**Background**

A show company stages group dances with hundreds of small humanoid robots, and sells the same figure through toy shops. It needs a friendly white and red dancing robot with a head, two arms and two legs. The shops settle their price again every year, and the hire side loses money whenever a robot sits out a show. This is a middle-priced product. The maker is a plastics moulder with its own assembly hall.

**Goals**

- Turn the head, raise the arms level and higher, and bend the elbows.
- Squat by at least 15 mm, shift the weight onto one foot, and kick with the other at least 25 mm off the floor. The sole that carries weight stays flat.
- Swing a leg out to a kick within one beat at 120 beats a minute, and back within the next.
- Dance for 45 minutes on a charge.
- Start together by radio. Robots started at the same instant are no more than 25 ms apart after a three-minute routine.
- Light up its eyes and play short sounds.
- Let a technician exchange an arm or a leg at the venue within 10 minutes, with a hand screwdriver and with the body shut.

**Constraints**

- 10,000 robots a year.
- At most 500 mm tall, to fit the transport cases, and 550 mm across the outstretched arms, to suit the spacing on stage.
- At most 2.3 kg.
- Smooth, hard indoor floors. The robot will fall on its face, and people will push an outstretched hand with up to 20 N.
- No cable outside the shells, where fingers or joints could catch it.
- Charging from the buyer's existing 15 V, 1 A adapter with its 5.5 x 2.1 mm barrel plug.
- Moulds may have no more than two side slides. Assembly is by hand, with screwdrivers and small presses.

---

**1. Which joints the dance needs**

The head needs one axis. Each arm needs shoulder pitch, shoulder roll and elbow. Each leg needs hip roll, hip pitch, knee, ankle pitch and ankle roll. That makes 17.

I considered leaving out ankle roll. A 30 mm sway tilts the leg by about 9°, so the robot would then stand on the edge of its sole. A waist or hip yaw would let it turn on the spot, which nobody asks for.

**2. The hip on one leg sets the mass**

The worst steady load is hip roll during a kick. I allow 0.43 kg for a leg. At 2.3 kg, the other 1.87 kg has its centre about 40 mm from the hip axis: 18.3 N x 0.040 m = 0.73 N m. At 2.0 kg it is 15.4 N x 0.042 m = 0.65 N m.

I choose a bus servo rated at 0.65 N m, with 1.9 N m at stall and 315°/s, and keep the robot near 2.0 kg. A larger servo would add mass to every limb. The knee is easier: in a 22 mm squat it stands 33 mm off the line of load, so 10 N per leg asks for 0.33 N m.

The same servo drives all 17 joints. Smaller ones in the arms would save some grams, but would need a second horn, a second bearing and a second spare. One type also means 170,000 a year to bargain with.

**3. Two servos in a short thigh**

Hip pitch and knee are 49 mm apart. A case reaches 30 mm from its axis, so two cases pointing at each other need 60 mm. The hip's servo therefore hangs upright and the knee's lies forward, which gives the leg its knee bulge.

**4. Shells that are also the skeleton**

A sheet-metal skeleton under covers would need two sets of parts for each limb. Here two 2 mm half shells grip each limb servo with ribs and carry the load themselves. Limbs are 35 mm wide and run between cheeks 36.6 mm apart, 0.8 mm clear on each side.

Each fork is held on both sides, by a horn on the spline and by an acetal idler on the opposite stub. A one-sided joint would put the whole bending load on the servo's output.

Pegs inside the driven cheek press into four holes in the horn, so the cheek needs no screw on the axis. At stall each peg takes 1.9 N m / (4 x 7 mm) = 68 N, or 7 MPa in shear over 9.6 mm².

In both legs the pitch horns face the robot's right. Thigh, shin, ankle fork and hip link halves therefore serve either leg from one mould each. Ankle housings, shoes, soles and hands are handed.

**5. Wires through turning joints**

An outside loop would catch fingers. Instead, three loose wires wind about once round each idler that they pass, under the hollow cheek, and open and close like a clock spring between 6.6 and 11 mm radius. A 0.05 mm strand then strains by 0.025 x (1/6.6 - 1/11) = 0.15%. One end of the coil is clamped to the servo's case, the other in a slit. Shoulder pitch travels 240°, so its lead has two loose turns inside the chest.

**6. A limb that comes off a shut body**

Each limb has its own loom, with a connector at its root: 15 A at the hip, 7 A at the shoulder. It hangs by two loose cheeks with four screws in all.

Screws alone would let a cheek shift under torque, so hollow 4.2 mm dowels surround them. At the hip they stand 15.2 mm apart: 1.9 N m / 15.2 mm = 125 N each, or 11 MPa over 11.8 mm².

**7. Falls and pushed hands**

A head held only by tabs at the neck would break them in a fall. One tube runs from the neck's horn to the roof of the head. I estimate 14 MPa for each 100 N on the head, still to be tested.

A hand is 163 mm beyond the shoulder roll axis. The shoulder base takes this lever on two short walls, so it is glass-filled nylon. I estimate 21 MPa at 20 N. A push in the direction of roll makes 3.3 N m, more than the servo's stall torque. The arm gives way only if the gears can be driven back.

**8. Feet that nearly touch**

Each shoe is 85 x 140 mm and starts 2 mm from the robot's middle. The ankle roll axis lies 8.5 mm nearer the middle than the hip, which shortens the sway needed to stand over it. After a 30 mm sway the body's midline is 27 mm inside the pad's inner edge. The lifted leg takes back about 8 mm of that.

The price is that a leg can swing inward only after the other has moved out.

**9. Power, charging and time**

The chest is full with three servos and the main board, so the battery goes into a backpack with speaker, switch and charging socket. Two 18650 cells give 7.4 V. At a mean of 3 A, 2.2 Ah would last 44 minutes, and less with age. I therefore take cells of 3 Ah that still bear 20 A: 3 Ah / 3 A = 60 minutes when new, and 48 at 80% of that, where cells usually count as worn out. They may cost more, and add about 6 g.

All servos at rated torque draw 17.4 A, under the 20 A fuse. All stalled would draw 51 A, and the pack cuts out past 30 A. That would drop the robot, so the controller must limit the total, which isn't in the model yet. The robot doesn't dance while the adapter is plugged in.

Crystal oscillators good to 50 ppm keep two robots within 180 s x 100 ppm = 18 ms.

**Making**

- Outer shells, shoes, soles: injection-moulded ABS, generally with 1° draft or more and 0.6° on ribs and bosses.
- Hip links, tongues, ankle forks, foot brackets, head base: PC-ABS, for the loads at forks and neck.
- Torso frame, shoulder bases, horns: PA6-GF30, for stiffness. Its pegs don't give, so the shoulder base slips into its horn and the centre screw clamps it.
- Idlers and bushes: acetal, as plain bearings.
- Hands: moulded silicone, each with a rigid plug behind its lip.
- Eye lenses and chest oval: polycarbonate.
- Sole pads and battery pad: die-cut rubber and foam.
- Main board and eye board: FR4.
- Bought: servos, battery, speaker, switch, socket, connectors, light pipe and screws.

**Assembly and service**

1. Fit hip servos, the frame with its three servos, hubs and main board into the torso front. Wind the arms' slack while the back is open, then close it.
2. Lay each leg on its left halves, put in servos and loom, and close it from the right. Add ankle housing, foot brackets, shoe, sole and pad, then the hip link.
3. Build each arm from the hand inward. Try every limb on the bench.
4. Plug in each limb, fit its front cheek, wind its coil, and fit its rear cheek.
5. Close the head round its post. Fit the battery and plug in the backpack before screwing it on.
6. Store the zero offsets, load the routines and run a dance.

To exchange a limb, remove its four cheek screws, pull off the cheeks and unplug it. The new limb needs its zero offsets.

**Check against the brief**

- Height and span: met, 438 of 500 mm and 496 of 550 mm.
- Mass: estimated 2.1 kg against 2.3 kg, to be weighed: 2.03 kg of parts and about 0.05 kg of wire. In a kick, hip roll then bears 16.4 N x 0.041 m = 0.67 N m, 3% above its rated torque, for about two seconds at a time. Whether it stays cool enough through a show is to be tested. Before release, 0.1 kg must come off or this joint needs a stronger servo.
- Head, arm and elbow movement: met. The head turns 60° and the elbows bend 80° each way. The arms go from hanging to 70° above level.
- Squat: met, 22 mm against 15 mm. Weight shift: 30 mm by geometry, with the bearing sole flat. Kick: 28 mm off the floor by geometry, against 25 mm. Balance in both is to be tested, since no sensor feels a fall coming.
- Kick within a 0.5 s beat each way: planned at 0.45 s. Its largest turn, about 48°, takes 0.15 s at unloaded speed. To be tested under load.
- 45 minutes: to be tested. At a mean of 3 A the 3 Ah pack lasts 60 minutes when new and 48 when worn, but that mean is an estimate and has to be measured in a dance.
- 25 ms: met for clock drift, at 18 ms. The spread of the radio start is to be tested. The model names no radio yet; one must be chosen.
- Eyes and sound: provided.
- Limb exchange: four screws, body shut. The 10 minutes are to be tested, and so is whether the tight cheeks come off and go on by hand. If not, their fits must be eased. How to set zero offsets at the venue is still to be worked out.
- Fall and 20 N push: to be tested, including the gears when a push drives them back. First the force of a fall must be calculated, and the servo's maker asked whether its gears bear 3.3 N m.
- Cables: met. In the right ankle the lead crosses in a narrow slot in the fork's base.
- Adapter: met. The socket is 5.5 x 2.1 mm, and charging takes 8.4 V x 1 A = 8.4 W of 15 W.
- Slides and hand assembly: planned within both limits, but 127 screws are much handwork. The mould drawings must confirm the slides.
- Smooth floors: the soles have rubber pads, whose grip is to be tested.
- Missed shows: no service life is shown. Servos and coiled leads need an endurance run.
- Price: not costed. It stays open until servos, cells and moulds are quoted.

design.py (build123d, millimetres) builds the pieces and their assembly, and ends with product, the parts list, where each made piece names the folder of its shop programs. Its other words: bodies: what moves as one, the first standing still; joins: how the copies of a body hold; joints: a tree, each at 0 in the pose drawn; holds_by: the pair that keeps a setting, or hand, or load; flexible: thin and springy; cables: drawn only; order: each copy with the way it comes from, and how far; show: about six seconds of the product at work; yearly: how many are made in a year; spec: the ratings, loads, sizes and flows of such a product; drives: what moves each axis; tools: tool points with their payload; balances: it walks, flies, swims or balances. Part 1 of 3:

FILE: design.py
"""Dancing humanoid robot, 17 servo axes. It faces -y; its left hand is at +x."""

import math
from bisect import bisect
from functools import cache
from itertools import accumulate

from build123d import *


# ---- Axes
NECK_Z = 342.7  # top of the collar
HEAD_Z = 389.5  # centre of the head
SHOULDER_Z = 310
ROLL_X = 85  # shoulder roll axis
UPPER_ARM = 61  # shoulder roll to elbow
FOREARM = 53  # elbow to wrist
ARM_PITCH = 42  # degrees by which the front cheeks point upward
LEG_X = 29.5
HIP_ROLL_Z = 230
HIP_Z = 182.5
KNEE_Z = 133.5
ANKLE_Z = 73
FOOT_X, FOOT_Z = 21, 31  # ankle roll axis

# ---- Mouldings
WALL = 2
DRAFT = 1
FINE_DRAFT = 0.6  # ribs, bosses and bores
RIB = 1  # at its tip
LIMB = 17.5  # half the width of a limb between the cheeks of a fork
FORK = 18.3  # inner face of a cheek
CHEEK = 25.5  # outer face of a cheek
BEYOND = 70  # past every shell, from its seam

# ---- Thread-forming screws of 2 mm
PILOT, CLEAR, HEAD_HOLE = 1.6, 2.3, 4.3
FILLED_PILOT = 1.7  # in glass-filled nylon
GRIP = 6.4  # of a thread in its boss
BOSS_D, WELL_D, SPIGOT_D, SPIGOT_H = 4.2, 6.6, 3.5, 1
FLOOR = 1.6  # under a screw's head
LUG_IN, LUG_TOP, LUG_Y, LUG_HALF = 18, 22, 7.6, 3.4  # lugs that a loose cheek is screwed to
DOWEL_D, DOWEL_H = 4.2, 1.4  # hollow, round those screws; they take the cheek's torque
LUG_SEAT = LUG_TOP + DOWEL_H + FLOOR
TIGHT = 0.08  # interference of pegs, dowels and idlers
FILLED_TIGHT = 0.06  # of dowels in glass-filled nylon, which don't give

# ---- Bus servo, about its output axis with the case toward +X
SERVO_NEAR, SERVO_FAR, SERVO_W, SERVO_FACE = 10, 30, 20.1, 14
SERVO_COLLAR, SERVO_TIP = 15, 18.15
SPLINE_D, SPLINE_TEETH = 5.9, 25  # standard 25T servo spline with an M3 centre screw
SERVO_CASE = [(-SERVO_NEAR, -SERVO_W / 2, 7), (SERVO_FAR, -SERVO_W / 2, 2), (SERVO_FAR, SERVO_W / 2, 2), (-SERVO_NEAR, SERVO_W / 2, 7)]
PIVOT_D = 6  # plain stub opposite the spline
CASE_SCREW = 10.5
VOLTS, STALL_AMPS = 7.4, 3
SOCKET_Z, PLUG_W, PLUG_T, PLUG_L = 4.5, 7.4, 3.6, 5
POCKET_PLAY, CRUSH = 0.05, 0.04  # of a case in a pocket; of the ribs that grip a case
HORN_D, HORN_IN, HORN_SEAT, HORN_OUT = 20, 18, 20.2, 21.5
HORN_WELL = 6.4  # round the head of its screw
IDLER_D, IDLER_TOP, IDLER_SHANK, IDLER_END = 9.6, 19.6, 6, 22.5
PEG_CIRCLE, PEG_D = 14, 3.5
FILLED_PEG_D = 3.35  # of glass-filled nylon, which doesn't give: it slips into the horn, and the centre screw clamps its hub
POST_W, POST_L = 4, 6  # under a peg, across and along its circle
SHAFT_HOLE = 12.4
HUB_D, HUB_DEEP = 24, 8.5  # hubs of neck and shoulders, and how far their horns lie inside the torso
BUSH_D, BUSH_FLANGE = 27, 30
LEAD_SLOT = 2.5  # half the width of a cable way
HUB_SLOT = (2.9, 6.5)  # half width and height; a lead's plug is threaded through it
LEAD_HOLE = 24.8  # round an idler and under its cheek; the lead's slack lies in it
PELVIS_HOLE_X = 1.1  # that hole's offset in the pelvis, whose floor is near

# ---- Clips and connectors of the limbs' leads
WIRE, FINE_WIRE, BATTERY_WIRE = 1.4, 1, 2.4  # 0.5, 0.14 and 1.5 mm2
CLIP, JAW, CLIP_R = WIRE - 0.1, 1.4, 16  # slit that grips three wires, its jaws, and their distance from a joint's axis
HIP_CONNECTOR = (11.6, 5.2, 10, 5)  # Amass MR30: width, thickness, length of each half, and of the plug's nose
ARM_CONNECTOR = (7.6, 3.6, 5.5, 3)  # three gold contacts at 2.54 mm pitch
HIP_CONNECTOR_X, HIP_CONNECTOR_Z = 21.5, -1.5  # over the hip pitch axis, and along it
HIP_JAW, HIP_BARB, HIP_RAMP = 0.9, 0.3, 15  # jaws that it snaps into: thickness, barb, and degrees of their lead-in
ARM_CONNECTOR_Z, ARM_CONNECTOR_TILT = 8, 20  # it lies aslant in the shoulder's hub, over the screw

# ---- Head
HEAD_R = 47
HEAD_SIDE = 43.3  # flats under the ears
HEAD_ROOF = 37.5  # flat under the crown cap
CROWN_R = 48.6
CROWN = [(-21.5, 20, 10), (21.5, 20, 10), (46.5, 55, 0), (-46.5, 55, 0)]  # its edge, from the front
CROWN_TAB = 7
EAR_R, EAR_H, EAR_NECK = 19.2, 6.4, 16.3
EAR_DISC, EAR_STEP = 15.2, 0.8  # its raised middle
EYE_X, EYE_Y, EYE_R = 16, 1.5, 6.9
PUPIL_R = 3.2
SMILE_HALF, SMILE_TOP, SMILE_LOW = 12.3, -25.2, -31.8
CHIN_SCREWS, CHIN_SEAT = [(-18.5, -28), (18.5, -28)], 21  # their wells reach so far past the seam, to short bosses in the face
CROWN_SCREW = (0, 16.5)  # goes through the crown's tab into the eye mask
HEAD_LUG = 1  # half the thickness of that tab
FACE_BOSS_D = 4  # thin-walled and cored to the skin, so that the face doesn't sink
POST_R, POST_STEP = 15, 13.7  # the neck's post in the roof of the head, and where it steps out over the neck hole
POST_KEY, POST_KEY_T = 18.5, 2.4  # reach and thickness of its two keys, which turn the head
MASK_Z, EYE_BOARD_Z = 26.6, 21.4
MASK_SCREWS, BROW_SCREW = [(0, 5), (0, -12)], (0, 24)  # the first two hold the eye board too
LED_R = 6  # from the middle of an eye
EYE_BOARD = (-25, 25, -17, 11.5)
BOARD_T = 1.6

# ---- Torso. Rows: place along the link, its two edges, height over the seam, fullness (2 is an ellipse)
CHEST_X = 62.5
CHEST_FRONT = [(0, 241.5, 341.8, 37.5, 2.7), (16, 243, 341, 36.7, 2.7), (33, 248.5, 338.8, 34.3, 2.6), (48, 257, 338.5, 32, 2.4), (54, 268, 338.5, 30.8, 2.2), (59, 277.5, 339, 30.1, 2.05), (65, 280.5, 340, 30, 2)]
CHEST_BACK = 30.5  # at its deepest
COLLAR = [(0, 328), (21.5, 328), (20.5, 337.5), (16, NECK_Z), (0, NECK_Z)]
PELVIS = [(-48.5, 216.3, 12), (48.5, 216.3, 12), (52, 235, 40), (47.5, 282, 12), (-47.5, 282, 12), (-52, 235, 40)]
PELVIS_DEPTH, PELVIS_EDGE = 26, 10
CROTCH = [(210, -4.2, 4.2, 19, 3), (217, -7.5, 7.5, 23.5, 3.2), (224, -12, 12, 25.3, 3.5), (233, -16, 16, 22, 3.5)]
HIP_ARCH = [(4.6, 195, 0), (60, 195, 0), (60, 245.8, 0), (16, 244.5, 12), (14, 227, 20), (6.3, 214, 8)]  # where a tongue swings
OVAL_Z, OVAL_W, OVAL_H = 276, 32, 20.5
OVAL_RIM, OVAL_FIELD = 1.2, 0.4  # width of its rim, and how far the field lies under it
OVAL_SEAT, OVAL_SCREWS = 27.6, [(-20, OVAL_Z), (20, OVAL_Z)]
TORSO_SCREWS, TORSO_TIES = [(-50.5, 273), (50.5, 273), (-20, 329), (20, 329), (0, 222), (0, 242)], (210, -30)
PACK_W, PACK_LOW, PACK_TOP, PACK_CORNER = 88, 250, 336, 19
PACK = [(x, y, PACK_CORNER) for x, y in ((-PACK_W / 2, PACK_LOW), (PACK_W / 2, PACK_LOW), (PACK_W / 2, PACK_TOP), (-PACK_W / 2, PACK_TOP))]
DECK, PACK_BACK, PACK_EDGE = 35, 58, 13  # seam of the backpack, its rear face, its rounding

# ---- Inside the torso and the backpack
PITCH_SERVO_X = CHEST_X - HUB_DEEP - HORN_OUT
NECK_SERVO_Z = NECK_Z - HUB_DEEP - HORN_OUT
FRAME_BACK, FRAME_RIM, FRAME_SEAT = -12.2, 5, 8
HIP_SERVO_END = HIP_ROLL_Z + SERVO_FAR
FRAME_HALF = [(18, 255, 3), (18, HIP_SERVO_END, 0), (35, HIP_SERVO_END, 2), (35, 277.5, 1), (49, 277.5, 2), (49, 322.5, 2), (35.5, 322.5, 1), (35.5, 331.3, 3), (26.5, 331.3, 3), (26.5, 322.5, 1), (12.6, 322.5, 1), (12.6, 329.3, 1)]
FRAME_SCREWS = [(-13.5, 260), (13.5, 260), (-31, 327), (31, 327)]
LOOP_X, LOOP_R, LOOP_CLIP_Z = 51.5, 17, 286  # slack of an arm's lead, wound round its hub
BOARD_Y, BOARD_W, BOARD_LOW, BOARD_TOP, BOARD_NOTCH_X, BOARD_NOTCH_Z = 17, 76, 253, 322, 13.5, 287
BOARD_WAIST, BOARD_WAIST_Z = 34, 286  # the limbs' leads pass it to the front
BOARD_SCREWS = [(-11, 271), (11, 271), (-35, 309), (35, 309)]
PACK_SEAT = 41
PACK_SCREWS, PACK_TIES = [(-38.3, 298), (38.3, 298), (-14, 330), (14, 330)], (180, 0, 90, 90)  # the upper two show on the backpack's top
DECK_WINDOW = (-34.5, 34.5, 296, 323.5)  # over the fuse and the upright plugs of battery, neck and backpack
BATTERY_L, BATTERY_W, BATTERY_T, BATTERY_Z = 69, 37, 18.8, 275  # two 18650 cells in a sleeve
FOAM_T, FOAM_FITTED = 2, 1.4  # squeezed by 30% under the battery
SPEAKER_Z, SPEAKER_SEAT = 310.5, 54.6
PANEL_X, PANEL_Z = 23.5, 314  # power switch and charging socket
JACK_D = 8  # M8 barrel socket
LAMP, PIPE_D, PIPE_L = (17, 305), 3, 38.1  # charge lamp: a light pipe from the main board to the backpack's face

# ---- Loudspeaker 28 x 5
SPEAKER_D = 28  # outside diameter
SPEAKER_H = 5  # depth over all
SPEAKER_RIM = 2  # width of the gasket on the rim
SPEAKER_RIM_H = 0.6  # gasket thickness
SPEAKER_TRAY = 2.6  # basket depth, rim to floor
SPEAKER_FLOOR = 22  # diameter of the basket's floor
SPEAKER_CUP = 13.5  # magnet cup diameter
SPEAKER_VENT = 2.2  # vents in the floor

# ---- Rocker switch 15 x 10.5
ROCKER_SWITCH_L = 15  # rim length, in front of the panel
ROCKER_SWITCH_W = 10.5  # rim width
ROCKER_SWITCH_RIM = 1.5  # rim thickness
ROCKER_SWITCH_CUT_L = 13.5  # cut-out length
ROCKER_SWITCH_CUT_W = 8.5  # cut-out width
ROCKER_SWITCH_PANEL_MIN = 0.8  # thinnest panel
ROCKER_SWITCH_PANEL_MAX = 2  # thickest panel
ROCKER_SWITCH_DEPTH = 10.5  # body depth behind the panel's front, without the tabs
ROCKER_SWITCH_TILT = 11  # tilt of the rocker to either side
ROCKER_SWITCH_TAB_W = 2.8  # width of the push-on tabs
ROCKER_SWITCH_TAB_L = 6  # length of the tabs
ROCKER_SWITCH_TABS = [[0, 0], [5, 0]]  # tabs' places, x and y

# ---- Arm, from the shoulder roll axis outward
CAP_R = 30
CAP_IN, CAP_OUT = 63.3, 67.5  # faces of the shoulder base, from the robot's middle
CAP_SCREW_X = 69.3
CAP_CHEEK = [(CAP_IN - ROLL_X, -23.3, 23.3, 11.7, 1.75), (-12, -19.3, 19.3, 10.2, 2.2), (-1.5, -15.6, 15.6, 8.5, 2.7), (15, -15, 15, 8, 2.7)]
UPPER_ROWS = [(-16.7, -16.7, 16.7, LIMB, 5.5), (9, -16.2, 16.2, LIMB, 5.5), (22, -15.5, 15.5, LIMB, 5.5), (29, -16.3, 16.3, 20.5, 5), (35, -18, 18, 24.8, 4.6), (46, -18, 18, 26, 4), (UPPER_ARM + 18, -18, 18, 26, 3.6)]
UPPER_SCREWS = [(36, -12.3), (36, 12.3)]
ELBOW_REACH = 18.5  # of the forearm behind the elbow
FOREARM_ROWS = [(-ELBOW_REACH, -LIMB, LIMB, 15.8, 5), (8, -LIMB, LIMB, 15.8, 5), (19, -17.6, 17.6, 16.8, 4.2), (33, -21.3, 21.3, 20.3, 2.7), (44, -18.5, 18.5, 17.2, 2.3), (FOREARM + 2, -14.3, 14.3, 13, 2.1)]
ELBOW_SCREWS, WRIST_SCREWS = [(-14.2, -8.5), (-14.2, 8.5)], [(44, -12), (44, 12)]
FOREARM_SCREWS = ELBOW_SCREWS + WRIST_SCREWS
WRIST_W, WRIST_H = 21, 18  # oval stem of the hand
WRIST_LIP, WRIST_END = 2.2, -4.1  # how far its lip stands out behind the forearm's end wall, and where it ends
HAND_CORE = [(-8, 8.6, 7.1), (6, 8.3, 6.8), (16, 7.8, 5.6), (26, 7, 3.2), (29, 5.5, 1.8)]  # ovals of the hand's hollow
WRIST_PLUG_L, WRIST_PLUG_WALL = 10, 1.4
PALM = [(0.2, -14.5, 14.5, 13.2, 2.1), (7, -16.5, 16.5, 13.4, 2.3), (16, -18.3, 18.3, 11.3, 2.6), (26, -19, 19, 8, 3), (37, -18.8, 18.8, 6, 3)]
FINGERS = [(-13.2, 48, -22.5), (-4.4, 49, -24), (4.4, 48, -23.5), (13.2, 45.5, -21)]  # across the hand, reach, height of the tip
FINGER_W, FINGER_T = 11, 8.6
KNUCKLES, CREASE = (0.42, 0.68), 0.11  # along a finger, and by how much it narrows there
THUMB = [(9.5, 0, 0), (12, 0, -10), (16.5, 0, -20), (25, 0, -26.5), (36.5, 0, -28)]
THUMB_PLACE = Pos(0, -9.5, 0.5) * Rot(-32, 0, 0)
THUMB_W, THUMB_T = 11, 10

# ---- Leg, upward from the pitch axis that each link hangs on
HIP_TOP = 29.5
HIP_ROWS = [(-17.5, -17.5, 17.5, 26.8, 3.4), (2, -17.6, 17.6, 26.8, 3.4), (10, -18.6, 18.6, 26, 4), (17, -21, 21, 25, 4.6), (22, -23.5, 23.5, 21.3, 5), (27, -25.3, 25.3, 17, 5), (HIP_TOP + 2, -25.8, 25.8, 14, 5)]
HIP_ARCH_TOP = 16.8
HIP_LEDGE = [(10.5, 28, 0), (14.5, 24, 0), (40, 22, 0), (40, 28, 0)]  # step over each cheek
HIP_SCREWS = [(20.2, -12), (20.2, 12)]
TONGUE_R, TONGUE_OUT, TONGUE_SCREW = 13.5, 26.7, -13.7
KNEE_DROP = KNEE_Z - HIP_Z
THIGH_ROWS = [(-75, -34, 18, 23, 5), (-62, -37.5, 17.5, 24, 5), (KNEE_DROP, -39, 16.5, 25.3, 5), (-40, -37.3, 16, 25.3, 5), (-33, -33, 16, 24.8, 5), (-27.5, -25, 16, 22.5, 5), (-21.5, -16, 15.7, 17.7, 5), (-12, -15.7, 15.7, LIMB, 5.5), (15.7, -15.7, 15.7, LIMB, 5.5)]
KNEE_LIP = -62.5  # lower edge of the knee bulge
THIGH_FOOT = [(KNEE_DROP - 16, 12.3, 15), (KNEE_DROP - 16, -13, 3), (-71.5, -20, 3), (-71.5, -29.5, 3), (KNEE_LIP, -34.5, 0), (KNEE_LIP + 0.5, -45, 0), (30, -45, 0), (30, 22, 0), (KNEE_DROP + 20, 22, 0)]
KNEE_R = 18.7  # cheeks of the shin
KNEE_RECESS = [(-80, -50, 0), (KNEE_LIP + 1.5, -50, 0), (KNEE_LIP + 1.5, -22.5, 0), (KNEE_DROP - 7, -19.2, 6), (KNEE_DROP + 15.8, -18.9, 18.5), (KNEE_DROP + 23.8, 26, 0), (-80, 26, 0)]
THIGH_SCREWS, THIGH_TIES = [(-33.3, -24), (-67, -24.5), (-34.5, 11.2)], (-30, 180, 90)
ANKLE_DROP = ANKLE_Z - KNEE_Z
SHIN_ROWS = [(ANKLE_DROP - 15.7, -15.7, 15.7, LIMB, 5.5), (-43, -17, 15.7, LIMB, 5.5), (-36, -21.5, 16, 20, 5), (-29, -28, 17.5, 24, 5), (-24, -31, KNEE_R, 25.5, 5), (-17, -25.5, KNEE_R, 25.8, 4.8), (-9, -19.4, KNEE_R, 25.8, 4.4), (KNEE_R, -KNEE_R, KNEE_R, 25.8, 4.2)]
SHIN_RIM = [(-24.5, -45, 0), (30, -45, 0), (30, 30, 0), (-21, 30, 0), (-21, 4, 0), (-24.5, -4, 0)]  # the open knee
SHIN_SCREWS, SHIN_TIES = [(-29, -21.5), (-25.3, 12.7)], (220, 105)
ANKLE_BASE, ANKLE_SLOT = -23.7, -16.5
ANKLE_ROWS = [(ANKLE_BASE - 2, -16.5, 16.5, 24.5, 6), (-14, -16.5, 16.5, 24.8, 5.5), (-5, -16.8, 16.8, 25.6, 3.9), (17, -17, 17, 25.6, 3.5)]
ANKLE_FLOOR = 3.2
ANKLE_SCREWS = [(-20.1, -10), (-20.1, 10)]
FIN_HALF, FIN_T, FIN_H = 15, 3.6, 7.9  # under the ankle fork; the halves of the housing clamp it
FIN_SCREW, FIN_SCREW_Z = 10.5, 44.9  # from the leg's middle, and over the floor
ANKLE_WAY = (2, 7, 22.5)  # slot for the lead behind the fin, and its reach to each side
HOUSING_TOP = ANKLE_Z + ANKLE_BASE - FOOT_Z  # over the ankle roll axis
SADDLE, SADDLE_RISE = LEG_X - FOOT_X, 0.26  # fork and housing each follow the other's draft, so that they bear on a face
HOUSING = [(-17.5, -13.5, 11), (31, -12.7, 4), (42.8, -4.5, 3), (41.5, 7, 12), (33.5, HOUSING_TOP + SADDLE_RISE, 4), (SADDLE, HOUSING_TOP, 0), (-17.5, HOUSING_TOP + SADDLE_RISE, 4)]
HOUSING_EDGE = 3.2
HOUSING_WING = [(34, -7, 0), (45.5, -4.6, 1.5), (42.8, 8, 12), (36.3, 16.4, 1), (34, 15, 0)]  # rib down the outer side, at the front and at the rear
HOUSING_SCREWS, HOUSING_TIES = [(-13.6, 0), (38, 0.5)], (180, 5)
BRACKET_R, BRACKET_SCREW = 14, (8, 21)

# ---- Left shoe
SHOE = [(2, -86, 36), (87, -86, 44), (87, 54, 42), (2, 54, 29)]
PAD_T = 1
SOLE_TOP = PAD_T + WALL
SOLE_RIM = 5.5
SHOE_DECK, SHOE_EDGE = 15.5, 9
INSTEP = [(24, 7.3, 78, 36.5, 1.75, 22), (36, 7.3, 79, 32.3, 1.85, 26), (50, 8, 78, 26, 2, 32), (62, 10, 74.5, 20, 2.1, 37), (71, 15, 67.5, 14.6, 2.1, 39.5), (76, 21, 61, 10, 2.1, 40.5), (79, 27, 55, 5.8, 2.1, 41)]  # forward of the ankle; last: where its ridge runs
INSTEP_Y, INSTEP_Z = 26.2, 8
SHOE_OPENING = (6.4, 65, -26, 26)
SHOE_SCREWS = [(44, -72), (71, -42), (74, 14), (42, 41)]


# ---- Shapes that the mouldings are built from. Z is the way a piece leaves its mould; a seam lies at z = 0.
def slope(degrees):
    return math.tan(math.radians(degrees))


def outline(corners, grow=0.0, z=0.0):
    """A closed line round corners (x, y, radius), moved outward by grow."""
    points = [Vector(x, y, z) for x, y, _ in corners]
    hand = math.copysign(1, sum(a.cross(b).Z for a, b in zip(points, points[1:] + points[:1])))
    stations = []
    for k, (point, (_, _, radius)) in enumerate(zip(points, corners)):
        before, after = (point - points[k - 1]).normalized(), (points[(k + 1) % len(points)] - point).normalized()
        turn = math.atan2(before.cross(after).Z, before.dot(after))
        outward = Vector((before + after).Y, -(before + after).X).normalized() * hand
        point += outward * (grow / math.cos(turn / 2))
        radius = radius and max(radius + grow * math.copysign(1, turn * hand), 0.2)
        run = radius * math.tan(abs(turn) / 2)
        stations.append((point - before * run, point + (after - before).normalized() * (radius / math.cos(turn / 2) - radius), point + after * run))
    edges = []
    for (start, middle, end), following in zip(stations, stations[1:] + stations[:1]):
        if start != end:
            edges.append(Edge.make_three_point_arc(start, middle, end))
        edges.append(Edge.make_line(end, following[0]))
    return Wire(edges)


def rectangle(x0, x1, y0, y1, radius=0.0):
    return [(x0, y0, radius), (x1, y0, radius), (x1, y1, radius), (x0, y1, radius)]


def prism(corners, z0, z1, grow=0.0, draft=DRAFT, edge=0.0):
    """That outline at z0, drawn to z1 and narrowing by the draft (a negative one widens); edge rounds its rim at z1."""
    solid = Solid.make_loft([outline(corners, grow, z0), outline(corners, grow - abs(z1 - z0) * slope(draft), z1)], ruled=True)
    return solid.fillet(edge, solid.edges().filter_by_position(Axis.Z, z1 - 0.001, z1 + 0.001)) if edge else solid


def turned(profile, angle=360):
    """A profile (radius, z) or (radius, z, rounding) revolved about Z."""
    return Solid.revolve(Face(Plane.XZ * outline([(*p, 0)[:3] for p in profile])), angle, Axis.Z)


def pin(x, y, z0, z1, d, draft=FINE_DRAFT):
    """A round boss or bore: d across at z0, and wider by the draft toward z1."""
    return Pos(x, y) * turned([(0, z0), (d / 2, z0), (d / 2 + abs(z1 - z0) * slope(draft), z1), (0, z1)])


def section(x, y0, y1, high, n, ridge, base, lean):
    """The outline across X at x: y0 to y1 wide at its base and high at the ridge; its flanks lean in by the draft."""
    lean, fine = min(lean * high, 0.3 * (y1 - y0)), []
    for k in range(401):
        across, rise = math.cos(k * math.pi / 400), math.sin(k * math.pi / 400) ** (2 / n) if 0 < k < 400 else 0
        half = (y1 - ridge if across > 0 else ridge - y0) - lean * rise
        fine.append(Vector(x, ridge + half * math.copysign(abs(across) ** (2 / n), across), base + high * rise))
    run = [0, *accumulate((b - a).length for a, b in zip(fine, fine[1:]))]
    spots = [(bisect(run, s := run[-1] * k / 14) - 1, s) for k in range(1, 14)]
    points = [fine[0], *(fine[i] + (fine[i + 1] - fine[i]) * ((s - run[i]) / (run[i + 1] - run[i])) for i, s in spots), fine[-1]]
    ways = [Vector(0, -lean, way * high).normalized() * (run[-1] / 14) for way in (1, -1)]
    return Wire([Edge.make_spline(points, ways, parameters=list(range(15)), scale=False), Edge.make_line(points[-1], points[0])])


def rounded(row, depth, how):
    """Rows that close an end over depth: a "dome", or a barrel about "y" or "z"."""
    x, y0, y1, high, n, ridge = row
    rows = []
    for f in (0.12, 0.2, 0.3, 0.4, 0.5, 0.6, 0.7, 0.8, 0.87, 0.93, 0.97, 0.99, 1):
        full = (1 - (1 - f * f) ** (n / 2)) ** (1 / n)
        fy, fz = {"dome": (f, f), "y": (full, f), "z": (f, full)}[how]
        rows.append((x + depth * (1 - math.sqrt(1 - f * f)), ridge + (y0 - ridge) * fy, ridge + (y1 - ridge) * fy, high * fz, n, ridge))
    return rows


def even(rows, step):
    """Rows at even steps, on curves that pass through the given ones and never overshoot them."""
    steps = [math.hypot(b[0] - a[0], max(abs(v - u) for u, v in zip(a[1:4], b[1:4]))) for a, b in zip(rows, rows[1:])]
    rates = [[(v - u) / h for u, v in zip(a, b)] for a, b, h in zip(rows, rows[1:], steps)]
    slopes = [rates[0], *([2 * p * q / (p + q) if p * q > 0 else 0 for p, q in zip(a, b)] for a, b in zip(rates, rates[1:])), rates[-1]]
    out, count = [], max(round(sum(steps) / step), 12)
    for i in range(count):
        s, k = i * sum(steps) / (count - 1), 0
        while k < len(steps) - 1 and s > steps[k]:
            s, k = s - steps[k], k + 1
        t, h = s / steps[k], steps[k]
        out.append([(1 + 2 * t) * (1 - t) ** 2 * a + t * (1 - t) ** 2 * h * p + t * t * (3 - 2 * t) * b + t * t * (t - 1) * h * q for a, b, p, q in zip(rows[k], rows[k + 1], slopes[k], slopes[k + 1])])
    return out


def body(rows, inset=0.0, start=None, end=None, base=0.0, step=4.5):
    """A smooth half body along X over z = base. start, end: (depth, how) closes that end. step: between its sections.
    With inset: the room inside a wall of that thickness, which runs 1 past the seam and past an open end."""
    rows = [(*r[:5], r[5] if len(r) > 5 else (r[1] + r[2]) / 2) for r in rows]
    near = lambda rows: [(rows[max(k - 1, 0)], rows[min(k + 1, len(rows) - 1)]) for k in range(len(rows))]
    steep = lambda a, b, i: math.hypot(1, (b[i] - a[i]) / (b[0] - a[0]))
    past = 1 if inset else 0
    rows = [(r[0], r[1] + inset * steep(a, b, 1), r[2] - inset * steep(a, b, 2), r[3] - inset * steep(a, b, 3) + past, *r[4:]) for r, (a, b) in zip(rows, near(rows))]
    for way, how in ((1, start), (-1, end)):
        first, *rest = rows[::way]
        first = (first[0] + way * (inset if how else -past), *first[1:])
        rows = ((rounded(first, way * (how[0] - inset), how[1]) if how else [first]) + rest)[::way]
    rows = even(rows, step)
    return Solid.make_loft([section(*r, base - past, slope(1.5) * min(max(steep(a, b, 1), steep(a, b, 2)), 4)) for r, (a, b) in zip(rows, near(rows))])


def between(x0, x1, inset):
    """Closes a body with flat, drafted ends."""
    return prism(rectangle(x0, x1, -500, 500), -2, BEYOND, -inset)


def fork_slot(x0, x1, corner, grow=0.0):
    """The gap of a fork, right through along Y. Its floor is at x0, with round corners; it is open past x1."""
    lean = math.copysign(slope(DRAFT) * (FORK + 3), x0 - x1)
    return Solid.extrude(Face(Plane.XZ * outline([(x0 + lean, -3, 0), (x0, FORK, corner), (x1, FORK, 0), (x1, -3, 0)], grow, -BEYOND)), (0, -2 * BEYOND, 0))


def flipped(corners):
    return [(-x, y, radius) for x, y, radius in corners]


# ---- Skins: one half of each link as a solid; with an inset, the room inside it
@cache
def head_skin(inset=0.0):
    ball = Solid.make_sphere(HEAD_R - inset, angle1=-10).rotate(Axis.Z, 45)
    return ball & prism(rectangle(-HEAD_SIDE, HEAD_SIDE, -BEYOND, HEAD_ROOF), -1 if inset else 0, BEYOND, -inset, FINE_DRAFT)


def crown_edge(grow=0.0):
    """All that lies above the edge of the crown cap, about the head's centre."""
    return Solid.extrude(Face(Plane.XZ * outline(CROWN, grow, -BEYOND)), (0, -2 * BEYOND, 0))


@cache
def chest_loft(back, inset=0.0):
    rows = [(x, low, top, min(deep, CHEST_BACK) if back else deep, n) for x, low, top, deep, n in CHEST_FRONT]
    return body([(-x, *rest) for x, *rest in rows[:0:-1]] + rows, inset, step=4)


@cache
def torso_skin(back, inset=0.0):
    seam = -1 if inset else 0
    chest = chest_loft(back, inset) & between(-CHEST_X, CHEST_X, inset)
    collar = [] if inset else [Rot(-90, 0, 0) * Rot(0, 0, 180) * turned(COLLAR, 180)]
    pelvis = prism(PELVIS, seam, PELVIS_DEPTH - inset, -inset, edge=PELVIS_EDGE - inset)
    crotch = Rot(0, 0, 90) * body(CROTCH, inset, start=(4, "z"))
    arches = [prism(arch, LIMB - inset, PELVIS_DEPTH + 1, inset, -3) for arch in (HIP_ARCH, flipped(HIP_ARCH))]
    plinth = [prism(PACK, DECK - inset, 5, -inset, -DRAFT)] if back else []
    return chest.fuse(*collar, pelvis.fuse(crotch).cut(*arches), *plinth)


@cache
def pack_skin(inset=0.0):
    return prism(PACK, DECK - bool(inset), PACK_BACK - inset, -inset, 2, PACK_EDGE - inset)


@cache
def cap_cheek_skin(inset=0.0):
    return body(CAP_CHEEK, inset, end=(15, "dome"), base=FORK)


@cache
def upper_arm_skin(inset=0.0):
    return body(UPPER_ROWS, inset, (16.7, "z"), (18, "z"))


def elbow_slot(grow=0.0):
    return fork_slot(UPPER_ARM - ELBOW_REACH - 0.8, 100, 6, grow)


@cache
def forearm_skin(inset=0.0):
    return body(FOREARM_ROWS, inset, (ELBOW_REACH, "y")) & between(-BEYOND, FOREARM, inset)


def digit(path, wide, thick):
    """A finger: ovals along a curve, creased at the knuckles and closed by a round tip."""
    curve, sections = Edge.make_spline(path), []
    tip, turn = thick / 2 / curve.length, math.radians(27)
    count = round((1 - tip) / (tip * turn))
    creases = [round(count * t / (1 - tip)) for t in KNUCKLES]
    stations = [(k / count * (1 - tip), 1 - 0.1 * k / count - CREASE * (k in creases)) for k in range(count)]
    for t, size in stations + [(1 - tip * (1 - math.sin(k * turn)), 0.9 * math.cos(k * turn)) for k in range(4)]:
        way = curve % t
        plane = Plane(curve @ t, x_dir=Vector(-way.Y, way.X, 0).normalized(), z_dir=way)
        sections.append(Wire([Edge.make_ellipse(size * wide / 2, size * thick / 2, plane)]))
    return Solid.make_loft(sections)


def finger_path(y, reach, tip):
    return [(24, y, 1.2), (reach - 15, y, 0.7), (reach - 8, y, -3.5), (reach - 4.8, y, -11), (reach - 4, y, tip)]


@cache
def hand_skin():
    half = body(PALM, end=(8, "y"))
    return half.fuse(half.mirror(Plane.XY)).fuse(*[digit(finger_path(*f), FINGER_W, FINGER_T) for f in FINGERS], THUMB_PLACE * digit(THUMB, THUMB_W, THUMB_T))


@cache
def hip_skin(inset=0.0):
    ledge = Solid.extrude(Face(Plane.XZ * outline(HIP_LEDGE, inset, -BEYOND)), (0, -2 * BEYOND, 0))
    return (body(HIP_ROWS, inset, (17.5, "z"), step=4.75) & between(-BEYOND, HIP_TOP, inset)) - ledge


def hip_slot(grow=0.0):
    return fork_slot(HIP_ARCH_TOP, -30, 6, grow)


@cache
def tongue_skin(inset=0.0):
    foot = HIP_Z + HIP_TOP + 0.05 - HIP_ROLL_Z
    corners = [(-TONGUE_R, foot - 12, 6), (TONGUE_R, foot - 12, 6), (TONGUE_R, TONGUE_R, TONGUE_R - 0.2), (-TONGUE_R, TONGUE_R, TONGUE_R - 0.2)]
    tongue = prism(corners, FORK - bool(inset), TONGUE_OUT - inset, -inset, 2, 4.5 - inset)
    return tongue & prism(rectangle(-30, 30, foot - bool(inset), 30), FORK - 2, BEYOND)


@cache
def thigh_skin(inset=0.0):
    return (body(THIGH_ROWS, inset, end=(15.7, "z")) & prism(THIGH_FOOT, -2, BEYOND, -inset)) - prism(KNEE_RECESS, LIMB - inset, BEYOND, inset, -2)


@cache
def shin_skin(inset=0.0):
    return body(SHIN_ROWS, inset, (15.7, "z"), (KNEE_R, "z"), step=4)


def knee_slot(grow=0.0):
    return prism(SHIN_RIM, FORK + grow, -3, grow, -DRAFT)


@cache
def ankle_skin(inset=0.0):
    base = ANKLE_BASE + inset * ANKLE_FLOOR / WALL
    saddle = [(base - SADDLE_RISE, -25, 0), (BEYOND, -25, 0), (BEYOND, 25, 0), (base - SADDLE_RISE, 25, 0), (base, 0, 0)]
    return body(ANKLE_ROWS, inset, end=(17, "z"), step=4) & prism(saddle, -2, BEYOND, draft=FINE_DRAFT)


def ankle_slot(grow=0.0):
    return fork_slot(ANKLE_SLOT, 30, 5, grow)


@cache
def housing_skin(inset=0.0):
    housing = prism(HOUSING, -1 if inset else 0, LIMB - inset, -inset, FINE_DRAFT, HOUSING_EDGE - inset)
    return housing if inset else housing.fuse(prism(HOUSING_WING, LIMB - WALL, LIMB))


@cache
def bracket_skin(inset=0.0):
    foot = SOLE_TOP + FLOOR - FOOT_Z
    corners = [(-BRACKET_R, foot - 12, 6), (BRACKET_R, foot - 12, 6), (BRACKET_R, BRACKET_R, BRACKET_R - 0.2), (-BRACKET_R, BRACKET_R, BRACKET_R - 0.2)]
    bracket = prism(corners, FORK - bool(inset), CHEEK - inset, -inset, 2, 4 - inset)
    return bracket & prism(rectangle(-30, 30, foot + inset, 30), FORK - 2, BEYOND, draft=FINE_DRAFT)


@cache
def shoe_skin(inset=0.0):
    deck = prism(SHOE, SOLE_TOP - bool(inset), SHOE_DECK - inset, -WALL - inset, 2, SHOE_EDGE - inset)
    instep = body(INSTEP, inset, base=INSTEP_Z) & between(INSTEP_Y, 200, inset)
    return deck.fuse(Rot(0, 0, -90) * instep)


# ---- Features that the mouldings share
def ring_of_pegs():
    return [(PEG_CIRCLE / 2 * math.cos(a), PEG_CIRCLE / 2 * math.sin(a)) for a in (math.radians(45 + 90 * k) for k in range(4))]


def peg(x, y, tip, root, d=PEG_D):
    """Fits a hole in a horn, and so has no draft."""
    r = d / 2
    return Pos(x, y) * turned([(0, tip), (r - 0.3, tip), (r, tip + 0.3), (r, root), (0, root)])


def cheek_mount(driven, x=0.0):
    """Inside a cheek: four pegs on oblong posts, which bear the servo's stall torque, or the boss that holds an idler."""
    if not driven:
        bore = (IDLER_SHANK - TIGHT) / 2
        return [Pos(x, 0) * turned([(bore + 0.3, IDLER_TOP), (IDLER_D / 2, IDLER_TOP), (IDLER_D / 2 + 0.2, CHEEK + 6), (0, CHEEK + 6), (0, IDLER_END + 0.2), (bore, IDLER_END + 0.2), (bore, IDLER_TOP + 0.3)])]
    post = prism(rectangle(-POST_W / 2, POST_W / 2, -POST_L / 2, POST_L / 2, 1.9), HORN_OUT, CHEEK + 6, draft=-FINE_DRAFT)
    return [Pos(x + u, v) * Rot(0, 0, math.degrees(math.atan2(v, u))) * post.fuse(peg(0, 0, FORK + 0.05, HORN_OUT + 1)) for u, v in ring_of_pegs()]


def rib(x0, x1, y0, y1, low):
    """Stands on the inside of a shell and reaches down to low."""
    return prism(rectangle(x0, x1, y0, y1), low, 45, draft=-FINE_DRAFT)


def lead_clip(x, y=0.0, low=FORK + 0.05):
    """Two round-edged jaws inside a cheek. They grip the end of a joint's coil, which runs along X."""
    return [prism(rectangle(x - JAW, x + JAW, y + s * (CLIP / 2 + 0.03), y + s * (CLIP / 2 + JAW), 0.6), low, 45, draft=-FINE_DRAFT) for s in (1, -1)]


NOSE_RIBS = [Rot(0, 0, angle) for angle in (135, -135)]


def servo_cradle(leads=False, far=23.5, ends=True):
    """Ribs that grip a servo whose axis is Z, and the pad for its case screw.
    leads: this side has no screw; they run under its rib, whose fingers clamp them to the case."""
    half, low = RIB / 2, 8 if leads else 6.5
    ribs = [rib(x - half, x + half, -15, 15, low) for x in ([far] if leads else [-2, far])]
    ribs += [turn * rib(9, 17.5, -half, half, low) for turn in NOSE_RIBS]
    ribs += [rib(SERVO_FAR - 4, SERVO_FAR + 3, y - half, y + half, low) for y in (-5.5, 5.5) if ends]
    case = prism(SERVO_CASE, SERVO_FACE, 0, -CRUSH, -FINE_DRAFT)
    fingers = [rib(far - half, far + half, s * (SERVO_W / 2 + CLIP + 0.05), s * 15, 1.8) for s in (1, -1)]
    return [r - case for r in ribs] + (fingers if leads else [pin(CASE_SCREW, 0, SERVO_FACE, 30, WELL_D)])


def lead_hole(low, x=0.0):
    return pin(x, 0, low, LIMB + 0.5, LEAD_HOLE, 0)


def shaft_holes(leads=False, x=0.0):
    """For a servo's shaft and its case screw, or for its idler with the lead round it; the ribs at the case's nose stay, under the coil."""
    if leads:
        return [lead_hole(5, x).cut(*[turn * prism(rectangle(9, 20, -1, 1), 0, SERVO_FACE - 1.3, draft=0) for turn in NOSE_RIBS])]
    return [pin(0, 0, SERVO_FACE - 2, LIMB + 0.5, SHAFT_HOLE, 0), counterbore(CASE_SCREW, 0, SERVO_FACE - 1, SERVO_FACE + FLOOR, LIMB + 0.5)]


def counterbore(x, y, low, seat, top=BEYOND):
    r = HEAD_HOLE / 2
    return Pos(x, y) * turned([(0, low), (CLEAR / 2, low), (CLEAR / 2, seat), (r, seat), (r + (top - seat) * slope(FINE_DRAFT), top), (0, top)])


def posts(spots, wells, low=-2.0):
    """Bosses that take a screw's thread, or wider wells that take its head."""
    return [pin(x, y, low, BEYOND, WELL_D if wells else BOSS_D) for x, y in spots]


def ties(spots, angles, wells, low=-2.0):
    """Join bosses fully to the wall beside them, which lies at that angle."""
    half = 0.36 * (WELL_D if wells else BOSS_D)
    return [Pos(x, y) * Rot(0, 0, angle) * prism(rectangle(0, 7, -half, half), low, BEYOND, draft=-FINE_DRAFT) for (x, y), angle in zip(spots, angles)]


def well_holes(spots, low=0.0):
    """A socket for the other half's spigot, and the counterbore over it."""
    return [pin(x, y, low - 1, low + SPIGOT_H + 0.05, SPIGOT_D + 0.2, 0).fuse(counterbore(x, y, low, low + SPIGOT_H + FLOOR)) for x, y in spots]


def spigots(spots, low=0.0):
    r, tip = SPIGOT_D / 2, low - SPIGOT_H
    return [Pos(x, y) * turned([(0, tip), (r - 0.3, tip), (r, tip + 0.3), (r, low + 0.5), (0, low + 0.5)]) for x, y in spots]


def pilots(spots, room, low=-SPIGOT_H):
    """Pilot holes, at size in the middle of the grip: 0.6 past the screw's tip, and on to near the wall where a pin can reach so far."""
    ceilings = [max(p.Z for p, _ in room.find_intersection_points(Axis((x, y, 0), (0, 0, 1)))) for x, y in spots]
    ends = [round(min(max(top - 0.8, low + GRIP + 0.6), low + 10 * PILOT), 1) for top in ceilings]
    return [pin(x, y, end, low - 0.5, PILOT - 2 * (end - low - GRIP / 2) * slope(FINE_DRAFT)) for (x, y), end in zip(spots, ends)]


def screwed_half(skin, spots, wells, inside=(), holes=()):
    """A half shell with what stands inside it and its holes. wells: the screws enter on this side."""
    with BuildPart() as half:
        add(skin())
        add(skin(WALL).cut(*posts(spots, wells), *inside), mode=Mode.SUBTRACT)
        if wells:
            add(well_holes(spots), mode=Mode.SUBTRACT)
        else:
            add(spigots(spots))
            add(pilots(spots, skin(WALL)), mode=Mode.SUBTRACT)
        add(holes, mode=Mode.SUBTRACT)
    return half.part


def dowel(mouth, way):
    """Stands round a screw on the face at mouth, and is pressed into the piece that is screwed there."""
    r = DOWEL_D / 2
    return Plane(mouth, z_dir=way) * turned([(0, -0.5), (r, -0.5), (r, DOWEL_H - 0.3), (r - 0.3, DOWEL_H - 0.05), (0, DOWEL_H - 0.05)])


def loose_cheek(skin, spots, driven, tight=TIGHT):
    """A hollow cheek, pressed onto the dowels of two lugs and screwed to them."""
    with BuildPart() as cheek:
        add(skin())
        add(skin(WALL).cut(*cheek_mount(driven), *[pin(x, y, LUG_TOP, 40, WELL_D + 0.2) for x, y in spots]), mode=Mode.SUBTRACT)
        add([pin(x, y, LUG_TOP - 1, LUG_TOP + DOWEL_H, DOWEL_D - tight, 0).fuse(counterbore(x, y, LUG_TOP, LUG_SEAT)) for x, y in spots], mode=Mode.SUBTRACT)
    return cheek.part


def mirrored(shape, plane):
    with BuildPart() as other:
        add(shape)
        mirror(about=plane, mode=Mode.REPLACE)
    return other.part


def rod(start, way, length, d):
    return Solid.make_cylinder(d / 2, length, Plane(start, z_dir=way))


def notch(x0, x1, top, y0, y1, grow=0.0):
    """A drafted gap through a wall that runs along X, open toward the seam."""
    lean = (top + 2) * slope(DRAFT)
    return Solid.extrude(Face(Plane.XZ * outline([(x0 - lean, -2, 0), (x1 + lean, -2, 0), (x1, top, 0), (x0, top, 0)], grow, -y0)), (0, y1 - y0, 0))


def hub_lead_way(grow=0.0):
    half, high = HUB_SLOT
    return prism(rectangle(-half, half, -14, -3.8), -1, high + grow, grow)


def hub(profile, peg_d=PEG_D):
    """A cup that sits on a horn with four pegs; profile is the rest of its section, from outside to inside."""
    r, tip, seat, well = HUB_D / 2, HORN_IN - HORN_OUT + 0.35, HORN_SEAT - HORN_OUT, HORN_WELL / 2 - 0.1
    with BuildPart() as cup:
        add(turned([(0, seat), (well - 0.3, seat), (well, seat + 0.3), (well, 0), (r - 0.6, 0), (r - 0.1, 0.5), *profile, (r - WALL, WALL, 0.8), (0, WALL)]))
        add([peg(x, y, tip, 1, peg_d) for x, y in ring_of_pegs()])
        Cylinder(1.6, 10, mode=Mode.SUBTRACT)
        add(hub_lead_way(), mode=Mode.SUBTRACT)
    return cup.part


# ---- Joint pieces
def spline(d):
    return [(radius * math.cos(k * math.pi / SPLINE_TEETH), radius * math.sin(k * math.pi / SPLINE_TEETH)) for k in range(2 * SPLINE_TEETH) for radius in [d / 2 - 0.3 * (k % 2)]]


def make_horn():
    foot, r = SERVO_COLLAR + 0.2, SPLINE_D / 2
    with BuildPart() as horn:
        add(turned([(0, foot + 0.6), (r - 0.4, foot + 0.6), (r + 0.2, foot), (4.9, foot), (5, HORN_IN), (HORN_D / 2, HORN_IN), (HORN_D / 2, HORN_OUT - 0.4), (HORN_D / 2 - 0.4, HORN_OUT), (0, HORN_OUT)]))
        with BuildSketch():
            Polygon(*spline(SPLINE_D - 0.04), align=None)  # a push fit
        extrude(amount=SERVO_TIP, mode=Mode.SUBTRACT)
        with Locations((0, 0, HORN_OUT)):
            CounterBoreHole(1.6, HORN_WELL / 2, HORN_OUT - HORN_SEAT)
            with Locations(*ring_of_pegs()):
                CounterSinkHole((PEG_D - TIGHT) / 2, PEG_D / 2 + 0.2, counter_sink_angle=90)
    return horn.part


def make_idler():
    """A cup that turns on the servo's pivot; its shank is pressed into the cheek."""
    bore, foot, floor, r, shank = PIVOT_D / 2 + 0.1, SERVO_COLLAR + 0.1, SERVO_TIP + 0.15, IDLER_D / 2, IDLER_SHANK / 2
    with BuildPart() as idler:
        add(turned([(bore + 0.3, foot), (r - 0.1, foot), (r, IDLER_TOP), (shank, IDLER_TOP), (shank, IDLER_END - 0.4), (shank - 0.4, IDLER_END), (1.3, IDLER_END), (1.4, floor), (bore, floor), (bore, foot + 0.3)]))
    return idler.part


def make_bush():
    bore = HUB_D / 2 + 0.12
    with BuildPart() as bush:
        add(turned([(bore, -4), (BUSH_D / 2 - 0.4, -4), (BUSH_D / 2 - 0.04, -3.6), (BUSH_D / 2, 0), (BUSH_FLANGE / 2, 0), (BUSH_FLANGE / 2, 1), (bore + 0.4, 1), (bore + 0.05, 0.6)]))
    return bush.part


# ---- Head
def head_notches(grow=0.0):
    """For the ears, and for the post, which the shells grip at the neck and in the roof."""
    ears = [rod((s * (HEAD_SIDE - 3), 0, 0), (s, 0, 0), 5, 2 * (EAR_NECK + 0.1 + grow)) for s in (1, -1)]
    roof = rod((0, HEAD_ROOF - 3, 0), (0, 1, 0), 4, 2 * (POST_R + 0.1 + grow)).fuse(notch(-POST_KEY - 0.2, POST_KEY + 0.2, POST_KEY_T / 2 + 0.05, HEAD_ROOF - 3, HEAD_ROOF + 1, grow))
    return [rod((0, -HEAD_R - 1, 0), (0, 1, 0), 8, HUB_D + 0.2 + 2 * grow), *ears, roof]


def eye_bores():
    return [pin(x, EYE_Y, HEAD_R, MASK_Z, 2 * EYE_R - 0.2) for x in (-EYE_X, EYE_X)]


def make_face_shell():
    bosses = [(x, y, CHIN_SEAT) for x, y in CHIN_SCREWS] + [(x, y, MASK_Z) for x, y in (*MASK_SCREWS, BROW_SCREW)]
    with BuildPart() as face:
        add(head_skin())
        sockets = [pin(x, EYE_Y, MASK_Z + 1.7, BEYOND, 2 * EYE_R + 2.8) for x in (-EYE_X, EYE_X)]
        add(head_skin(WALL).cut(*[pin(x, y, z, BEYOND, FACE_BOSS_D) for x, y, z in bosses], *sockets), mode=Mode.SUBTRACT)
        add(spigots(CHIN_SCREWS, CHIN_SEAT))
        add([pin(x, y, HEAD_R, z - 2, PILOT - 2 * (HEAD_R - z - GRIP / 2) * slope(FINE_DRAFT)) & ball(HEAD_R - WALL + 0.2) for x, y, z in bosses], mode=Mode.SUBTRACT)
        add([*eye_bores(), *head_notches()], mode=Mode.SUBTRACT)
        with BuildSketch(Plane.XY.offset(MASK_Z + 1)) as smile:
            with BuildLine():
                ThreePointArc((-SMILE_HALF, SMILE_TOP), (0, SMILE_TOP - 1), (SMILE_HALF, SMILE_TOP))
                ThreePointArc((-SMILE_HALF, SMILE_TOP), (0, SMILE_LOW), (SMILE_HALF, SMILE_TOP))
            make_face()
            fillet(smile.vertices(), 0.6)
        extrude(amount=HEAD_R, mode=Mode.SUBTRACT)
    return face.part

def make_rear_head_shell():
    with BuildPart() as rear:
        add(head_skin())
        add(head_skin(WALL).cut(*posts([CROWN_SCREW], True, HEAD_LUG)), mode=Mode.SUBTRACT)
        add([well & ball(HEAD_R - WALL / 2) for well in posts(CHIN_SCREWS, True, -CHIN_SEAT)])
        add([counterbore(*CROWN_SCREW, 0, HEAD_LUG + FLOOR), *well_holes(CHIN_SCREWS, -CHIN_SEAT), *head_notches()], mode=Mode.SUBTRACT)
    return rear.part


def ball(radius):
    return Solid.make_sphere(radius).rotate(Axis.Z, 45)


def make_crown_cap():
    screw = CROWN_SCREW[1]
    with BuildPart() as cap:
        add(ball(CROWN_R) & crown_edge())
        tab = prism(rectangle(-CROWN_TAB + 0.3, CROWN_TAB - 0.3, -HEAD_LUG + 0.07, HEAD_LUG - 0.07), screw - 3.5, BEYOND, draft=-FINE_DRAFT)
        add(ball(HEAD_R + 0.08) - tab, mode=Mode.SUBTRACT)
        add(tab & ball(HEAD_R + 0.8))
        add(rod((0, -3, screw), (0, 1, 0), 6, CLEAR), mode=Mode.SUBTRACT)
    return cap.part


def make_ear():
    groove, bore = -WALL - 0.25, EAR_NECK - 1.3
    with BuildPart() as ear:
        add(turned([(0, EAR_H), (EAR_DISC - 0.1, EAR_H - 0.5, 0.4), (EAR_DISC, EAR_H - 0.5 - EAR_STEP), (EAR_R - 0.4, EAR_H - 0.7 - EAR_STEP, 2.2), (EAR_R, 0.1), (EAR_NECK, 0.03), (EAR_NECK, groove), (EAR_NECK + 1.2, groove - 0.05), (EAR_NECK + 1.15, groove - 1.3), (bore + 0.1, groove - 1.3), (bore, EAR_H - 2.7, 2), (0, EAR_H - WALL)]))
    return ear.part


def make_eye_lens():
    with BuildPart() as lens:
        add(turned([(PUPIL_R + 0.06, 43.6), (EYE_R - 0.1, 41.6, 0.8), (EYE_R + 0.03, MASK_Z + 1.65), (EYE_R + 1.3, MASK_Z + 1.65), (EYE_R + 1.3, MASK_Z + 0.02), (EYE_R - 1.7, MASK_Z + 0.02), (EYE_R - 1.9, 40.5), (PUPIL_R + 0.08, 41.5)]))
    return lens.part


def led_spots():
    return [(x, EYE_Y + y) for x in (-EYE_X, EYE_X) for y in (-LED_R, LED_R)]


def make_eye_mask():
    """Keeps the light off the white shell; its posts are the pupils and its apron backs the smile. It carries the long boss of the crown's screw."""
    half = [(11.5, -34, 3), (11.5, -16, 3), (27, -9, 4), (27, 12, 4), (8, 12, 2), (4, 28, 3)]
    with BuildPart() as mask:
        add(prism(half + flipped(half)[::-1], MASK_Z - FLOOR, MASK_Z))
        with Locations((-EYE_X, EYE_Y), (EYE_X, EYE_Y)):
            add(turned([(0, MASK_Z - 1), (PUPIL_R + 0.17, MASK_Z - 1), (PUPIL_R, 43.2, 0.8), (0, 43.5)]))
        add([pin(x, y, EYE_BOARD_Z + BOARD_T, MASK_Z - 1, 5) for x, y in MASK_SCREWS])
        add([pin(x, EYE_Y, 41.8, 20, 3.6) for x in (-EYE_X, EYE_X)], mode=Mode.SUBTRACT)
        add([pin(x, y, MASK_Z + 0.5, 20, 2.8, 0) for x, y in led_spots()], mode=Mode.SUBTRACT)
        add([pin(x, y, MASK_Z + 0.5, 20, CLEAR) for x, y in (*MASK_SCREWS, BROW_SCREW)], mode=Mode.SUBTRACT)
        add(pin(*CROWN_SCREW, HEAD_LUG, MASK_Z - 1, BOSS_D))
        add([pin(*CROWN_SCREW, 0, MASK_Z, PILOT, 0), pin(*CROWN_SCREW, HEAD_LUG + GRIP + 1, MASK_Z + 1, CLEAR)], mode=Mode.SUBTRACT)
    return mask.part


def make_eye_board():
    with BuildPart() as board:
        with BuildSketch():
            add(Face(outline(rectangle(*EYE_BOARD, 3))))
            with Locations(*MASK_SCREWS):
                Circle(1.1, mode=Mode.SUBTRACT)
        extrude(amount=BOARD_T)
    return board.part


HEAD_BASE_Z = NECK_Z - HUB_DEEP
POST_CENTRE = HEAD_Z - HEAD_BASE_Z
POST_SHOULDER = POST_CENTRE + HEAD_ROOF - WALL - 0.4  # the head's roof lies on it
POST_CLIP = POST_CENTRE + CROWN_SCREW[1] - 9  # floor of the slit that grips the eyes' lead


def post_slots(grow=0.0):
    """Open to the top: at the front for the mask's boss, with a slit for the eyes' lead under it, and at the rear for the screw's well."""
    screw, far = POST_CENTRE + CROWN_SCREW[1], POST_R + 1.5
    slots = [(-1, BOSS_D / 2 + 0.4, screw - BOSS_D / 2 - 0.5), (-1, FINE_WIRE / 2, POST_CLIP), (1, WELL_D / 2 + 0.4, screw - WELL_D / 2 - 0.5)]
    return [prism(rectangle(-half, half, s * 9, s * far), low - grow, POST_SHOULDER + 4, grow, -FINE_DRAFT) for s, half, low in slots]


def make_head_base():
    """A tube from the neck's horn to the roof of the head, so that a fall on the face bends no tab."""
    r, top, key = HUB_D / 2, POST_SHOULDER + WALL + 0.2, POST_KEY_T / 2
    seat = lambda radius: POST_CENTRE - math.sqrt((HEAD_R - WALL) ** 2 - radius**2) + 0.1  # its step lies on the inside of the shells
    with BuildPart() as base:
        add(hub([(r + 0.03, seat(r), 0.2), (POST_STEP, seat(POST_STEP)), (POST_R, POST_SHOULDER - 1), (POST_R, top), (POST_R - WALL, top), (POST_STEP - WALL + 0.1, seat(r) + 12), (r - WALL + 0.15, seat(r))]))
        for side in (-1, 1):
            fin = [(side * x, z, 0) for x, z in ((POST_R - 1, POST_SHOULDER - 22), (POST_KEY + 4, POST_SHOULDER - 1.5), (POST_KEY + 4, POST_SHOULDER), (POST_KEY, POST_SHOULDER), (POST_KEY, top), (POST_R - 1, top))]
            add(Solid.extrude(Face(Plane.XZ * outline(fin, z=-2 * key)), (0, -4 * key, 0)) & prism(rectangle(-30, 30, -key, key), top, POST_SHOULDER - 24, draft=FINE_DRAFT))
        add(post_slots(), mode=Mode.SUBTRACT)
    return base.part


# ---- Torso
HIP_SERVOS = [Pos(x, HIP_ROLL_Z) * Rot(0, 0, 90) for x in (-LEG_X, LEG_X)]


def bush_seats(grow=0.0):
    bore = BUSH_D + 0.1 + 2 * grow
    return [rod((0, NECK_Z - 10, 0), (0, 1, 0), 12, bore), *[rod((s * (CHEST_X - 4.5), SHOULDER_Z, 0), (s, 0, 0), 6, bore) for s in (1, -1)]]


def torso_holes(back):
    return [*bush_seats(), *[place * hole for place in HIP_SERVOS for hole in shaft_holes(back, PELVIS_HOLE_X)]]


def hip_cradles(back):
    """At the back, the frame bears on the servos' far ends."""
    return [place * feature for place in HIP_SERVOS for feature in servo_cradle(back, 20.5, not back)]


def oval(z0, z1, grow=0.0):
    rims = [Wire([Edge.make_ellipse(OVAL_W / 2 + grow - lean, OVAL_H / 2 + grow - lean, Plane((0, OVAL_Z, z)))]) for z in (z0, z1) for lean in [(z - CHEST_FRONT[0][3]) * slope(DRAFT)]]
    return Solid.make_loft(rims, ruled=True)


def make_torso_front():
    room, face = torso_skin(False, WALL), SERVO_W / 2 + 0.05
    keepers = [rib(s * x - RIB / 2, s * x + RIB / 2, SHOULDER_Z - 24, SHOULDER_Z + 7, face) for s in (1, -1) for x in (PITCH_SERVO_X - 9, PITCH_SERVO_X + 7)]  # hold the servos in the frame
    keepers += [rib(x - RIB / 2, x + RIB / 2, NECK_SERVO_Z - 9, NECK_SERVO_Z + 9, face) for x in (-2.6, 2.6)]
    keepers += [rib(s * (LOOP_X + u * (CLIP / 2 + 0.05)), s * (LOOP_X + u * 4.5), LOOP_CLIP_Z - RIB / 2, LOOP_CLIP_Z + RIB / 2, 12) for s in (1, -1) for u in (1, -1)]  # clips for the arms' leads
    bosses = [*posts(FRAME_SCREWS, False, FRAME_SEAT), *posts(OVAL_SCREWS, False, OVAL_SEAT), *ties(TORSO_SCREWS, TORSO_TIES, False)]
    with BuildPart() as front:
        add(screwed_half(lambda inset=0.0: torso_skin(False, inset), TORSO_SCREWS, False, [*keepers, *bosses, *hip_cradles(False)], [*torso_holes(False), oval(OVAL_SEAT, 42, 0.1)]))
        add(spigots(FRAME_SCREWS, FRAME_SEAT))
        add([*pilots(FRAME_SCREWS, room, FRAME_SEAT - SPIGOT_H), *[pin(x, y, OVAL_SEAT - 1, OVAL_SEAT + 5.5, PILOT, 0) for x, y in OVAL_SCREWS]], mode=Mode.SUBTRACT)
    return front.part


def make_torso_back():
    x, y = BATTERY_L / 2 + 0.2, BATTERY_W / 2 + 0.2
    fence = [rectangle(s * x, s * (x + 1.3), BATTERY_Z - 8, BATTERY_Z + 8) for s in (1, -1)] + [rectangle(u * 11, u * 25, BATTERY_Z + s * y, BATTERY_Z + s * (y + 1.3)) for s in (1, -1) for u in (1, -1)]  # round the battery
    window = prism(rectangle(*DECK_WINDOW, 3), DECK - WALL - 1, DECK + 1, draft=0)
    with BuildPart() as back:
        add(screwed_half(lambda inset=0.0: torso_skin(True, inset), TORSO_SCREWS, True, hip_cradles(True) + ties(TORSO_SCREWS, TORSO_TIES, True), [*torso_holes(True), window]))
        add([prism(wall, DECK - 0.5, DECK + 10, 0.05, FINE_DRAFT) for wall in fence])
        add([pin(u, v, PACK_SEAT, DECK - 0.5, BOSS_D) for u, v in PACK_SCREWS])
        add([Pos(0, 0, PACK_SEAT) * spigot.mirror(Plane.XY) for spigot in spigots(PACK_SCREWS)])
        add([pin(u, v, DECK - 0.5, PACK_SEAT + 2, PILOT, 0) for u, v in PACK_SCREWS], mode=Mode.SUBTRACT)
    return back.part


def make_backpack():
    r, inner = SPEAKER_D / 2, PACK_BACK - WALL
    seat = Pos(0, SPEAKER_Z) * turned([(r - 1.9, inner + 1), (r - 1.9, SPEAKER_SEAT), (r + 0.1, SPEAKER_SEAT), (r + 0.15, SPEAKER_SEAT - 1.5), (r + 1.3, SPEAKER_SEAT - 1.5), (r + 1.4, inner + 1)])
    keepers = [rib(x - RIB / 2, x + RIB / 2, BATTERY_Z - 12, BATTERY_Z + 12, 0).moved(Pos(0, 0, DECK + FOAM_FITTED + BATTERY_T)) for x in (-20, 20)]
    with BuildPart() as pack:
        add(pack_skin())
        add(pack_skin(WALL).cut(seat, *keepers, *posts(PACK_SCREWS, True, PACK_SEAT), *ties(PACK_SCREWS, PACK_TIES, True, PACK_SEAT)), mode=Mode.SUBTRACT)
        add(well_holes(PACK_SCREWS, PACK_SEAT), mode=Mode.SUBTRACT)
        with BuildSketch(Plane.XY.offset(inner - 1)):  # switch, charging socket, charge lamp and speaker grille
            with Locations((-PANEL_X, PANEL_Z)):
                Rectangle(ROCKER_SWITCH_CUT_W, ROCKER_SWITCH_CUT_L + 0.2)
            with Locations((PANEL_X, PANEL_Z)):
                Circle(JACK_D / 2 + 0.1)
            with Locations(LAMP):
                Circle(PIPE_D / 2 + 0.08)
            for row in range(-2, 3):
                with Locations((0, SPEAKER_Z + 4 * row)):
                    SlotOverall(2 * math.sqrt((r - 3) ** 2 - (4 * row) ** 2), 1.8)
        extrude(amount=WALL + 2, mode=Mode.SUBTRACT)
    return pack.part


def make_chest_oval():
    with BuildPart() as window:
        add(oval(OVAL_SEAT - 1, 42) & chest_loft(False))
        add(prism(rectangle(-23, 23, OVAL_Z - 3, OVAL_Z + 3, 2.8), OVAL_SEAT - FLOOR, OVAL_SEAT))
        add(oval(OVAL_SEAT - FLOOR, OVAL_SEAT - 0.4, 0.8))
        add(oval(OVAL_SEAT - 3, 42, -1.4) & chest_loft(False, WALL + OVAL_FIELD), mode=Mode.SUBTRACT)
        add(oval(OVAL_SEAT + 4, 42, -OVAL_RIM) - chest_loft(False, OVAL_FIELD), mode=Mode.SUBTRACT)
        add([pin(x, y, OVAL_SEAT - 3, OVAL_SEAT + 1, CLEAR, 0) for x, y in OVAL_SCREWS], mode=Mode.SUBTRACT)
    return window.part
